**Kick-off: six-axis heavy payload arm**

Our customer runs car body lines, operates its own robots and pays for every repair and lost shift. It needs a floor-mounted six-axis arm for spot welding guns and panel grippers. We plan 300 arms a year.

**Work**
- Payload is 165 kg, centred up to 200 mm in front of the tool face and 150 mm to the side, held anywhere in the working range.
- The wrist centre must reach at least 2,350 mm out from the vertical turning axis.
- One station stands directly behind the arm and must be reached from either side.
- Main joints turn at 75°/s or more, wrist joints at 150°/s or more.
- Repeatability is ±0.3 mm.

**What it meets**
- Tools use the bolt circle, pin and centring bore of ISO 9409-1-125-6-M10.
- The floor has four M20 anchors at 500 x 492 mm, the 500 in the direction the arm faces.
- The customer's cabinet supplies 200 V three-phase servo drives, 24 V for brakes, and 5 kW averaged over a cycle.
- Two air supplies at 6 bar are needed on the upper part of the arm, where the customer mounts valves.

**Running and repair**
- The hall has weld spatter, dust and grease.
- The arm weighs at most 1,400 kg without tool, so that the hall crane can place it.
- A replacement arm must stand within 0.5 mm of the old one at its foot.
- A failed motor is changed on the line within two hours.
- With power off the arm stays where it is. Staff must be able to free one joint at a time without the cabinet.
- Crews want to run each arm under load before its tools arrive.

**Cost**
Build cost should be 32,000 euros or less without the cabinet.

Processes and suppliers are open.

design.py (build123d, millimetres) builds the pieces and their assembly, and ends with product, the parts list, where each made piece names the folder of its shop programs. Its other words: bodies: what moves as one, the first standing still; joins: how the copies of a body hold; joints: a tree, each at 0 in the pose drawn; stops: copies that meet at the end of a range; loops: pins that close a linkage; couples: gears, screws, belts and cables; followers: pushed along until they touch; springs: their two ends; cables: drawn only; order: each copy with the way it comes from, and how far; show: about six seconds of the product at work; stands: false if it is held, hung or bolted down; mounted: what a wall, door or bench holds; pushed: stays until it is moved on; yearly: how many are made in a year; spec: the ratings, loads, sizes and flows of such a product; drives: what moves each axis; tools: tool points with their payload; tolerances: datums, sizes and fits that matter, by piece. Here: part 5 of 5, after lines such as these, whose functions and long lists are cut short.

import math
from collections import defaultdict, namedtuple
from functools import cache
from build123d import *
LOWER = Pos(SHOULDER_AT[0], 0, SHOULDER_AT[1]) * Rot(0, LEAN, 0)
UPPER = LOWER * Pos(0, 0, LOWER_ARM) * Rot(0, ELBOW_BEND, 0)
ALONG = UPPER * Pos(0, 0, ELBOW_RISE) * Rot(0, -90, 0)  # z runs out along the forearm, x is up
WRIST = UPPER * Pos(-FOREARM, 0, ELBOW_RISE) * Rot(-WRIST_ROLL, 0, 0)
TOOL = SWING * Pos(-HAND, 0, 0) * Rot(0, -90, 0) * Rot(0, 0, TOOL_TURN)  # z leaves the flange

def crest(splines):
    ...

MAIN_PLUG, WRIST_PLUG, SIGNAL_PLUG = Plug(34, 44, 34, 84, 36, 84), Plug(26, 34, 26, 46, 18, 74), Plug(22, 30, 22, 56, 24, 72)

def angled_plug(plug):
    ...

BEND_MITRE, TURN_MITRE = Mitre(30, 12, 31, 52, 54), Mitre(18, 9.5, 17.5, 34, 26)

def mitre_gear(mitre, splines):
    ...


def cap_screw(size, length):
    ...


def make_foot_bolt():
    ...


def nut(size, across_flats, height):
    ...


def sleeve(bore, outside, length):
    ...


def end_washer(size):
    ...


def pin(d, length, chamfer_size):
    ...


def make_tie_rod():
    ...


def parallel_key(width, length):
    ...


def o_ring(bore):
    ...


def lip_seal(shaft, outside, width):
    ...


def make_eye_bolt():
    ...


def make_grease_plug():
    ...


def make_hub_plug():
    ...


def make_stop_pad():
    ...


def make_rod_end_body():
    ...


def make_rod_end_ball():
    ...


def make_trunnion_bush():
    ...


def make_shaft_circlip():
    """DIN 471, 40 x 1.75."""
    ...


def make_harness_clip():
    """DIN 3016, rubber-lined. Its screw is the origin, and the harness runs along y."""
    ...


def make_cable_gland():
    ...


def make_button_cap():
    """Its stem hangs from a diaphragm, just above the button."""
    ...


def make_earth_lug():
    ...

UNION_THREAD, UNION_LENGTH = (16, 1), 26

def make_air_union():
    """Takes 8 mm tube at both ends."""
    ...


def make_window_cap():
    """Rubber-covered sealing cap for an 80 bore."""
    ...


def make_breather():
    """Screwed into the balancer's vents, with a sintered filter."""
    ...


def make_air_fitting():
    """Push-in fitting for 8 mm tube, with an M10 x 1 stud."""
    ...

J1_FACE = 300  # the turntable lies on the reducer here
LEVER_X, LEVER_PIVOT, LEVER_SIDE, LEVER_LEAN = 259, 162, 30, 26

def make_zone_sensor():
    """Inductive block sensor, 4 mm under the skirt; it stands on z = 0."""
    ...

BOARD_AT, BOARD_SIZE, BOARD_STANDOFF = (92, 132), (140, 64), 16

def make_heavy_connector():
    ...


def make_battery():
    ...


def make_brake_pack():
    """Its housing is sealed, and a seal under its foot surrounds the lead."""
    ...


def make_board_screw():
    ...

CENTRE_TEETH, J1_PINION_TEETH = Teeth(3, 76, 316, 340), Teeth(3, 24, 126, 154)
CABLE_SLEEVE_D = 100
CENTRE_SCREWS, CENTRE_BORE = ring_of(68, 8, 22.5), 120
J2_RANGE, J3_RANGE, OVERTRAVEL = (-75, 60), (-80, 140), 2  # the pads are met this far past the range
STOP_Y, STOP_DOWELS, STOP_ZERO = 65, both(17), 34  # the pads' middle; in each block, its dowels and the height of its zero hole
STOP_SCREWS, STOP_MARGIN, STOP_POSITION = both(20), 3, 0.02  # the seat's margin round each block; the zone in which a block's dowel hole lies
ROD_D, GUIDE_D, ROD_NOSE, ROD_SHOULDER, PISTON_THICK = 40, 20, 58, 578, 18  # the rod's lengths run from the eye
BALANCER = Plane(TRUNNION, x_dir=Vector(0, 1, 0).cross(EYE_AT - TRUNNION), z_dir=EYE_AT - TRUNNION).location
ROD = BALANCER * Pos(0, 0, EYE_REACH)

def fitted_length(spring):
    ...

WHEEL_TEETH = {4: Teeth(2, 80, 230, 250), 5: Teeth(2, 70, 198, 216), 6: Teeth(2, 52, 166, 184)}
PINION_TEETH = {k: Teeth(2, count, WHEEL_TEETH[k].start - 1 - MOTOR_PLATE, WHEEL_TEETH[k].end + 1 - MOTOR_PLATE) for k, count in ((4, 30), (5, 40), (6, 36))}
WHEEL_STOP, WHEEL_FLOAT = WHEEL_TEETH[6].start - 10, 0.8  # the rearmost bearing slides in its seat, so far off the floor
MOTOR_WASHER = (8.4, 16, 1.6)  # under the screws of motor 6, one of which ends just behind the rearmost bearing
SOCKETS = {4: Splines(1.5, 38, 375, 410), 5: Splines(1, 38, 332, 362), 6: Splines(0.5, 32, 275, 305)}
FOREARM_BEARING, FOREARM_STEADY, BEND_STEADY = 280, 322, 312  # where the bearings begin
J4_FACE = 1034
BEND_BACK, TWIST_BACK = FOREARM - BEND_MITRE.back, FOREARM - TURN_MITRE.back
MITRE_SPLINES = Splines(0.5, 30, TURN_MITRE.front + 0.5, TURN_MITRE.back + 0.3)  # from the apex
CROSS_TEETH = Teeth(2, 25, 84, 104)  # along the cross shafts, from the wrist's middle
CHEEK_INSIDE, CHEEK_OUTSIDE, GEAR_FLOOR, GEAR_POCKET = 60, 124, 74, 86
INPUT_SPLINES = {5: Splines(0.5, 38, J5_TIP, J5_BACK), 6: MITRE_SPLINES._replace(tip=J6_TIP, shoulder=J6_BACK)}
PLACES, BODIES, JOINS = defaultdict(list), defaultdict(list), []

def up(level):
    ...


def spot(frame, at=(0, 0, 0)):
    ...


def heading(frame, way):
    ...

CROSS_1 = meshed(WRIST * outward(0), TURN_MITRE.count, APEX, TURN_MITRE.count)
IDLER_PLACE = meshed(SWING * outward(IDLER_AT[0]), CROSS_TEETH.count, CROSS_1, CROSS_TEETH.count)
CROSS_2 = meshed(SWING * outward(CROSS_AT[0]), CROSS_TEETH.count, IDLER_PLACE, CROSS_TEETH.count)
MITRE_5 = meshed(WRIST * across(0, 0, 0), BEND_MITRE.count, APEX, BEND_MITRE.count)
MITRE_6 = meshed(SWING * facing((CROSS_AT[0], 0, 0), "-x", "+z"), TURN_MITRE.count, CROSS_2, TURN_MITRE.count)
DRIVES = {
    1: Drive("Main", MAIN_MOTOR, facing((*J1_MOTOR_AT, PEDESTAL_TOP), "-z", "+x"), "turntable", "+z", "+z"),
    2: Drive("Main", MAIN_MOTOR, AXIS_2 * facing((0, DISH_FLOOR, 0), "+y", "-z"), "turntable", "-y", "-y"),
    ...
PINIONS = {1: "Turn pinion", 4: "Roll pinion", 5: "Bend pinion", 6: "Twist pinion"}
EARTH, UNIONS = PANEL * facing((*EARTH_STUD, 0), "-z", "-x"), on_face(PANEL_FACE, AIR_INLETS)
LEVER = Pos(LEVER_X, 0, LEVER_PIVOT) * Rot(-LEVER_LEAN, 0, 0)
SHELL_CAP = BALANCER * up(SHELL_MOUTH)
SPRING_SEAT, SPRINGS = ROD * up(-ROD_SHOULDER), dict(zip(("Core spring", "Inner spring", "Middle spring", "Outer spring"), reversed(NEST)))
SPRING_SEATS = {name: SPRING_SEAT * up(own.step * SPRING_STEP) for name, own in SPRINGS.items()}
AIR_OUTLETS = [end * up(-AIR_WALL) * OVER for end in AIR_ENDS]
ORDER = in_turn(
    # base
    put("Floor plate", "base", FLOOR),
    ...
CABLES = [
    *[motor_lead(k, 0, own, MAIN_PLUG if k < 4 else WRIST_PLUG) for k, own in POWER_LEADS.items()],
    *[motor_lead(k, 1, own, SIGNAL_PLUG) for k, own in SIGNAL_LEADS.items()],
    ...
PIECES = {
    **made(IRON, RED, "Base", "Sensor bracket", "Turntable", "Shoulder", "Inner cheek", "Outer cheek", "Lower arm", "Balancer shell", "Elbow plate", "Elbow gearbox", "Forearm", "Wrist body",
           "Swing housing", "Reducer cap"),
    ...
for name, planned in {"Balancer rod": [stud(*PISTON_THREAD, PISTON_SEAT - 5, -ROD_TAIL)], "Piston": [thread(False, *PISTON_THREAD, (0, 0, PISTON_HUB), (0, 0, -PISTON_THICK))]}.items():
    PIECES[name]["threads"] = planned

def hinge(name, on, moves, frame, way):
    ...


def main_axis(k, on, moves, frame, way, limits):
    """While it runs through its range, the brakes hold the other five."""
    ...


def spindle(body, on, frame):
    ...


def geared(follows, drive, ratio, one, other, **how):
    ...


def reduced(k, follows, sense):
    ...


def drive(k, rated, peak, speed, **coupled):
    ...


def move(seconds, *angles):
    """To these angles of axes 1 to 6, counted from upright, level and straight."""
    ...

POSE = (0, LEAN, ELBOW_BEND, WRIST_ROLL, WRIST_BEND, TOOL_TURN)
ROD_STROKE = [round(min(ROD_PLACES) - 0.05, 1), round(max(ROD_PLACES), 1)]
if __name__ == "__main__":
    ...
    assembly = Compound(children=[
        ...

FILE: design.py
        *[place * cap_screw(12, 60) for place in PLACES["Screw M12x60"]],  # Screw M12x60
        *[place * cap_screw(6, 16) for place in PLACES["Screw M6x16"]],  # Screw M6x16
        *[place * cap_screw(16, 45) for place in PLACES["Screw M16x45"]],  # Screw M16x45
        *[place * cap_screw(12, 35) for place in PLACES["Screw M12x35"]],  # Screw M12x35
        *[place * cap_screw(12, 40) for place in PLACES["Screw M12x40"]],  # Screw M12x40
        *[place * cap_screw(12, 55) for place in PLACES["Screw M12x55"]],  # Screw M12x55
        *[place * cap_screw(10, 45) for place in PLACES["Screw M10x45"]],  # Screw M10x45
        *[place * cap_screw(16, 55) for place in PLACES["Screw M16x55"]],  # Screw M16x55
        *[place * cap_screw(10, 30) for place in PLACES["Screw M10x30"]],  # Screw M10x30
        *[place * cap_screw(8, 20) for place in PLACES["Screw M8x20"]],  # Screw M8x20
        *[place * cap_screw(16, 50) for place in PLACES["Screw M16x50"]],  # Screw M16x50
        *[place * cap_screw(16, 70) for place in PLACES["Screw M16x70"]],  # Screw M16x70
        *[place * cap_screw(8, 35) for place in PLACES["Screw M8x35"]],  # Screw M8x35
        *[place * cap_screw(10, 40) for place in PLACES["Screw M10x40"]],  # Screw M10x40
        *[place * cap_screw(8, 45) for place in PLACES["Screw M8x45"]],  # Screw M8x45
        *[place * cap_screw(5, 10) for place in PLACES["Black screw M5x10"]],  # Black screw M5x10
        *[place * cap_screw(5, 30) for place in PLACES["Black screw M5x30"]],  # Black screw M5x30
        *[place * cap_screw(4, 8) for place in PLACES["Black screw M4x8"]],  # Black screw M4x8
        PLACES["Black screw M5x6"][0] * cap_screw(5, 6),  # Black screw M5x6-1
        *[place * cap_screw(4, 10) for place in PLACES["Black screw M4x10"]],  # Black screw M4x10
        *[place * cap_screw(6, 30) for place in PLACES["Black screw M6x30"]],  # Black screw M6x30
        *[place * cap_screw(6, 16) for place in PLACES["Black screw M6x16"]],  # Black screw M6x16
        *[place * cap_screw(12, 40) for place in PLACES["Black screw M12x40"]],  # Black screw M12x40
        *[place * cap_screw(12, 45) for place in PLACES["Black screw M12x45"]],  # Black screw M12x45
        PLACES["Black screw M12x30"][0] * cap_screw(12, 30),  # Black screw M12x30-1
        *[place * cap_screw(10, 85) for place in PLACES["Black screw M10x85"]],  # Black screw M10x85
        *[place * cap_screw(8, 20) for place in PLACES["Black screw M8x20"]],  # Black screw M8x20
        *[place * cap_screw(8, 25) for place in PLACES["Black screw M8x25"]],  # Black screw M8x25
        *[place * cap_screw(10, 70) for place in PLACES["Black screw M10x70"]],  # Black screw M10x70
        *[place * o_ring(405) for place in PLACES["O-ring 405"]],  # O-ring 405
        PLACES["O-ring 280"][0] * o_ring(280),  # O-ring 280-1
        PLACES["O-ring 323"][0] * o_ring(323),  # O-ring 323-1
        PLACES["O-ring 225"][0] * o_ring(225),  # O-ring 225-1
        PLACES["O-ring 279"][0] * o_ring(279),  # O-ring 279-1
        PLACES["O-ring 165"][0] * o_ring(165),  # O-ring 165-1
        *[place * o_ring(120) for place in PLACES["O-ring 120"]],  # O-ring 120
        PLACES["O-ring 185"][0] * o_ring(185),  # O-ring 185-1
        *[place * o_ring(115) for place in PLACES["O-ring 115"]],  # O-ring 115
        PLACES["O-ring 191"][0] * o_ring(191),  # O-ring 191-1
        PLACES["O-ring 95"][0] * o_ring(95),  # O-ring 95-1
        PLACES["O-ring 141"][0] * o_ring(141),  # O-ring 141-1
        PLACES["O-ring 70"][0] * o_ring(70),  # O-ring 70-1
        *[place * pin(8, 30, 0.8) for place in PLACES["Dowel 8x30"]],  # Dowel 8x30
        *[place * pin(6, 20, 0.6) for place in PLACES["Dowel 6x20"]],  # Dowel 6x20
        PLACES["Dowel 16x60"][0] * pin(16, 60, 1.6),  # Dowel 16x60-1
        *[place * pin(16, 40, 1.6) for place in PLACES["Dowel 16x40"]],  # Dowel 16x40
        *[place * pin(12, 40, 1.2) for place in PLACES["Dowel 12x40"]],  # Dowel 12x40
        *[place * parallel_key(10, 40) for place in PLACES["Key 10x40"]],  # Key 10x40
        *[place * parallel_key(8, 25) for place in PLACES["Key 8x25"]],  # Key 8x25
        PLACES["Washer M12"][0] * end_washer(12),  # Washer M12-1
        *[place * end_washer(5) for place in PLACES["Washer M5"]],  # Washer M5
        PLACES["Washer M6"][0] * end_washer(6),  # Washer M6-1
        *[place * end_washer(8) for place in PLACES["Washer M8"]],  # Washer M8

        *[place * make_foot_bolt() for place in PLACES["Foot bolt"]],  # Foot bolt
        *[place * sleeve(10.5, 20, 2) for place in PLACES["Hard washer"]],  # Hard washer
        *[place * sleeve(*MOTOR_WASHER) for place in PLACES["Motor washer"]],  # Motor washer
        *[place * sleeve(3, 4.2, BOARD_STANDOFF) for place in PLACES["Standoff"]],  # Standoff
        *[place * make_board_screw() for place in PLACES["Board screw"]],  # Board screw
        PLACES["Rod nut"][0] * nut(24, 36, 12),  # Rod nut-1
        PLACES["Tie rod"][0] * make_tie_rod(),  # Tie rod-1
        *[place * nut(20, 30, 18) for place in PLACES["Drum nut"]],  # Drum nut
        *[place * make_eye_bolt() for place in PLACES["Eye bolt"]],  # Eye bolt
        *[place * make_grease_plug() for place in PLACES["Grease plug"]],  # Grease plug
        *[place * make_air_fitting() for place in PLACES["Air fitting"]],  # Air fitting
        *[place * make_breather() for place in PLACES["Breather"]],  # Breather
        *[place * make_hub_plug() for place in PLACES["Hub plug"]],  # Hub plug
        *[place * make_stop_pad() for place in PLACES["Stop pad"]],  # Stop pad
        *[place * make_air_union() for place in PLACES["Air union"]],  # Air union
        *[place * nut(UNION_THREAD[0], 19, 5) for place in PLACES["Union nut"]],  # Union nut
        *[place * make_harness_clip() for place in PLACES["Harness clip"]],  # Harness clip
        PLACES["Cable gland"][0] * make_cable_gland(),  # Cable gland-1
        *[place * make_button_cap() for place in PLACES["Button cap"]],  # Button cap
        *[place * make_earth_lug() for place in PLACES["Earth lug"]],  # Earth lug
        PLACES["Rod end body"][0] * make_rod_end_body(),  # Rod end body-1
        PLACES["Rod end ball"][0] * make_rod_end_ball(),  # Rod end ball-1
        *[place * make_trunnion_bush() for place in PLACES["Trunnion bush"]],  # Trunnion bush
        PLACES["Rod bush"][0] * sleeve(ROD_D, 44, 40),  # Rod bush-1
        PLACES["Guide bush"][0] * sleeve(GUIDE_D + 0.06, 23, 20),  # Guide bush-1
        PLACES["Sleeve seal"][0] * lip_seal(CABLE_SLEEVE_D, CENTRE_BORE, 12),  # Sleeve seal-1
        PLACES["Forearm seal"][0] * lip_seal(75, 95, 10),  # Forearm seal-1
        PLACES["Window cap"][0] * make_window_cap(),  # Window cap-1
        PLACES["Circlip"][0] * make_shaft_circlip(),  # Circlip-1
        PLACES["Bend mitre"][0] * mitre_gear(BEND_MITRE, SOCKETS[5]),  # Bend mitre-1
        PLACES["Bend input mitre"][0] * mitre_gear(BEND_MITRE, INPUT_SPLINES[5]),  # Bend input mitre-1
        *[place * mitre_gear(TURN_MITRE, MITRE_SPLINES) for place in PLACES["Twist mitre"]],  # Twist mitre
        *[place * angled_plug(MAIN_PLUG) for place in PLACES["Main power plug"]],  # Main power plug
        *[place * angled_plug(WRIST_PLUG) for place in PLACES["Wrist power plug"]],  # Wrist power plug
        *[place * angled_plug(SIGNAL_PLUG) for place in PLACES["Signal plug"]],  # Signal plug
        *[place * make_heavy_connector() for place in PLACES["Connector"]],  # Connector
        PLACES["Battery"][0] * make_battery(),  # Battery-1
        PLACES["Brake pack"][0] * make_brake_pack(),  # Brake pack-1
        PLACES["Zone sensor"][0] * make_zone_sensor(),  # Zone sensor-1
    ])

product = {
    "name": "Six-axis industrial robot arm, 165 kg payload",
    "yearly": 300,
    "pieces": PIECES,
    "bodies": dict(BODIES),
    "joins": JOINS,
    "tolerances": {
        # Each pair is bolted up and set true; its dowel holes are then reamed through both, and the two stay together as a numbered set.
        "together": [["Turntable", "Shoulder"], ["Turntable", "Inner cheek"], ["Turntable", "Outer cheek"], ["Elbow gearbox", "Elbow plate"]],
        # Stop blocks are spares, with blind dowel holes: these are reamed in a bushed jig, and gauged.
        "Stop block": {"features": [{"at": [0, y, 8], "d": 16, "position": STOP_POSITION} for y in STOP_DOWELS]}},
    "joints": [
        main_axis(1, "base", "turntable", up(J1_FACE), "+z", (-180, 180)),
        main_axis(2, "turntable", "lower arm", LOWER * Pos(0, 70, 0), "+y", J2_RANGE),
        main_axis(3, "lower arm", "upper arm", UPPER * Pos(0, 260, 0), "+y", J3_RANGE),
        main_axis(4, "upper arm", "wrist", ALONG * up(J4_FACE - 50), "+z", (-360, 360)),
        main_axis(5, "wrist", "fork", WRIST, "+y", (-125, 125)),
        main_axis(6, "fork", "flange", TOOL * up(-50), "+z", (-360, 360)),
        {**hinge("stop lever", "base", "stop lever", LEVER, "+x"), "range": [0, 2 * LEVER_LEAN]},
        hinge("balancer", "turntable", "balancer", BALANCER, "+y"),
        {"name": "balancer rod", "type": "slide", "on": "balancer", "moves": "balancer rod", "at": spot(SHELL_CAP), "axis": heading(BALANCER, "+z"), "range": ROD_STROKE},
        spindle("centre gear", "turntable", up(J1_FACE - 100)),
        *[spindle(f"motor {k}", own.body, own.frame * up(-80)) for k, own in DRIVES.items()],
        spindle("roll shaft", "upper arm", ALONG * up(FOREARM_BEARING)),
        spindle("bend wheel", "upper arm", ALONG * up(WHEEL_TEETH[4].start)),
        spindle("twist wheel", "upper arm", ALONG * up(WHEEL_STOP)),
        spindle("bend shaft", "wrist", ALONG * up(BEND_BACK)),
        spindle("twist shaft", "wrist", ALONG * up(TWIST_BACK)),
        spindle("bend input", "wrist", MITRE_5 * up(110)),
        spindle("cross mitre", "wrist", CROSS_1 * up(TURN_MITRE.back)),
        spindle("cross shaft", "fork", CROSS_1 * up(GEAR_FLOOR)),
        spindle("idler", "fork", IDLER_PLACE * up(CROSS_TEETH.start)),
        spindle("front cross shaft", "fork", CROSS_2 * up(GEAR_FLOOR)),
        spindle("twist input", "fork", MITRE_6 * up(50)),
    ],
    "stops": [{"joint": "stop lever", "at": at, "between": ["Stop lever-1", "Base-1"]} for at in (0, 2 * LEVER_LEAN)],
    "followers": [{"joint": "stop lever", "between": ["Stop lever-1", "Turntable-1"], "pushed": True}],
    # The last three are splines. Each joins a shaft, whose turn is counted on the outer link, to the gear that is counted on the inner one: so the wrist's axes add up.
    "loops": [
        {"between": ["balancer rod", "lower arm"], "at": spot(ROD), "axis": heading(ROD, "+y")},
        {"between": ["bend wheel", "bend shaft"], "at": spot(ALONG, (crest(SOCKETS[5]), 0, SOCKETS[5].tip + 15)), "axis": heading(ALONG, "+z")},
        {"between": ["twist wheel", "twist shaft"], "at": spot(ALONG, (crest(SOCKETS[6]), 0, SOCKETS[6].tip + 15)), "axis": heading(ALONG, "+z")},
        {"between": ["cross mitre", "cross shaft"], "at": spot(CROSS_1, (crest(MITRE_SPLINES), 0, MITRE_SPLINES.tip + 5)), "axis": heading(CROSS_1, "+z")},
    ],
    "couples": [
        reduced(1, "centre gear", 1), geared("motor 1", "centre gear", CENTRE_TEETH.count / J1_PINION_TEETH.count, "Turn pinion-1", "Centre gear-1"),
        reduced(2, "motor 2", 1), reduced(3, "motor 3", 1),
        reduced(4, "roll shaft", -1), reduced(5, "bend input", 1), reduced(6, "twist input", -1),
        geared("bend shaft", "bend input", 1, "Bend mitre-1", "Bend input mitre-1"),
        geared("front cross shaft", "twist input", -1, "Twist mitre-3", "Twist mitre-4"),
        geared("idler", "front cross shaft", -1, "Idler-1", "Cross shaft-2"),
        geared("cross shaft", "idler", -1, "Cross shaft-1", "Idler-1"),
        geared("twist shaft", "cross mitre", 1, "Twist mitre-1", "Twist mitre-2"),
        *[geared(f"motor {k}", body, -WHEEL_TEETH[k].count / PINION_TEETH[k].count, PINIONS[k] + "-1", wheel_name + "-1")
          for k, body, wheel_name in ((4, "roll shaft", "Roll wheel"), (5, "bend wheel", "Bend wheel"), (6, "twist wheel", "Twist wheel"))],
    ],
    # Rated: the motor's torque through gearing of 80 % (axis 6: 75 %), or the reducer's rating if that is less. Peak: the motor's, or 2.5 times the reducer's rating if that is less. Speed: at 4,000 rpm or less.
    # With 165 kg in place of the test weight, its centre 250 mm off the flange, axis 3 holds 4,400 N m at most, and axis 2 holds 5,160 after the balancer.
    "drives": [drive(1, 3500, 11000, 125), drive(2, 5400, 13500, 79), drive(3, 4800, 12000, 95), drive(4, 910, 2450, 182),
               drive(5, 910, 2450, 175, **{"with": "axis 4"}),
               drive(6, 570, 1500, 265, **{"with": "axis 5"})],  # motor 6 turns with axis 4 too
    "tools": [{"on": "Tool flange-1", "at": spot(TOOL), "payload_kg": 165}],
    "springs": [{"copy": name + "-1", "from": ["balancer rod", spot(seat)], "to": ["balancer", spot(seat, (0, 0, fitted_length(SPRINGS[name])))]} for name, seat in SPRING_SEATS.items()],
    # The cabinet is left out. Its rails, which come in at the two connectors on the base:
    #   200 V three-phase from drives 1 to 3, 22 A rated and 70 A peak: motors 1 to 3, by the three 14 mm leads (4 x 4 mm2 + 2 x 0.75 mm2)
    #   200 V three-phase from drives 4 to 6, 10 A rated and 32 A peak: motors 4 to 6, by the three 12 mm leads (4 x 1.5 mm2 + 2 x 0.75 mm2)
    #   24 V, 5 A, from the cabinet's brake outputs: through the brake board to the pair in each motor lead, 1.1 A on axes 1 to 3 and 0.55 A on the wrist;
    #     with the arm off, a button on the board frees each brake from the 24 V battery on the connector box or from a service supply;
    #     these two alone feed the buttons, each through a diode on the board
    #   5 V, 1.2 A, from the drives' encoder inputs: the six encoders, by the 6.5 mm leads; the 3.6 V battery keeps their turn counts
    #   24 V, 0.1 A, from a safety input: the zone sensor, by the 4 mm lead
    #   Earth: a stud on the connector plate, one in the base, and a core in each motor lead
    # The stop buttons on cabinet and pendant drop the drives' two contactors and the brake rail, and the springs close the brakes; a 33 V clamp on each coil lets its current die quickly.
    "cables": CABLES,
    "order": ORDER,
    "show": [move(1.6, 70, -45, -15, 0, -30, 0), move(1.2, 70, -15, 10, 90, -70, 120), move(2.4, -120, -35, 0, -90, 60, -120), move(1.2, -60, 20, 20, 0, 20, 90), move(1.4, *POSE)],
    "stands": False,
    "mounted": ["Floor plate-1"],
    "spec": {"grams": 1310000, "volts": 200, "watts": 5000, "mates": [["Tool flange-1", "PCD 125"]],
             "flows": [{"of": "air", "bar": 6, "in": spot(union, (0, 0, 10)), "out": spot(outlet, (0, 0, 16)), "bore": 5} for union, outlet in zip(UNIONS, AIR_OUTLETS)]},
}
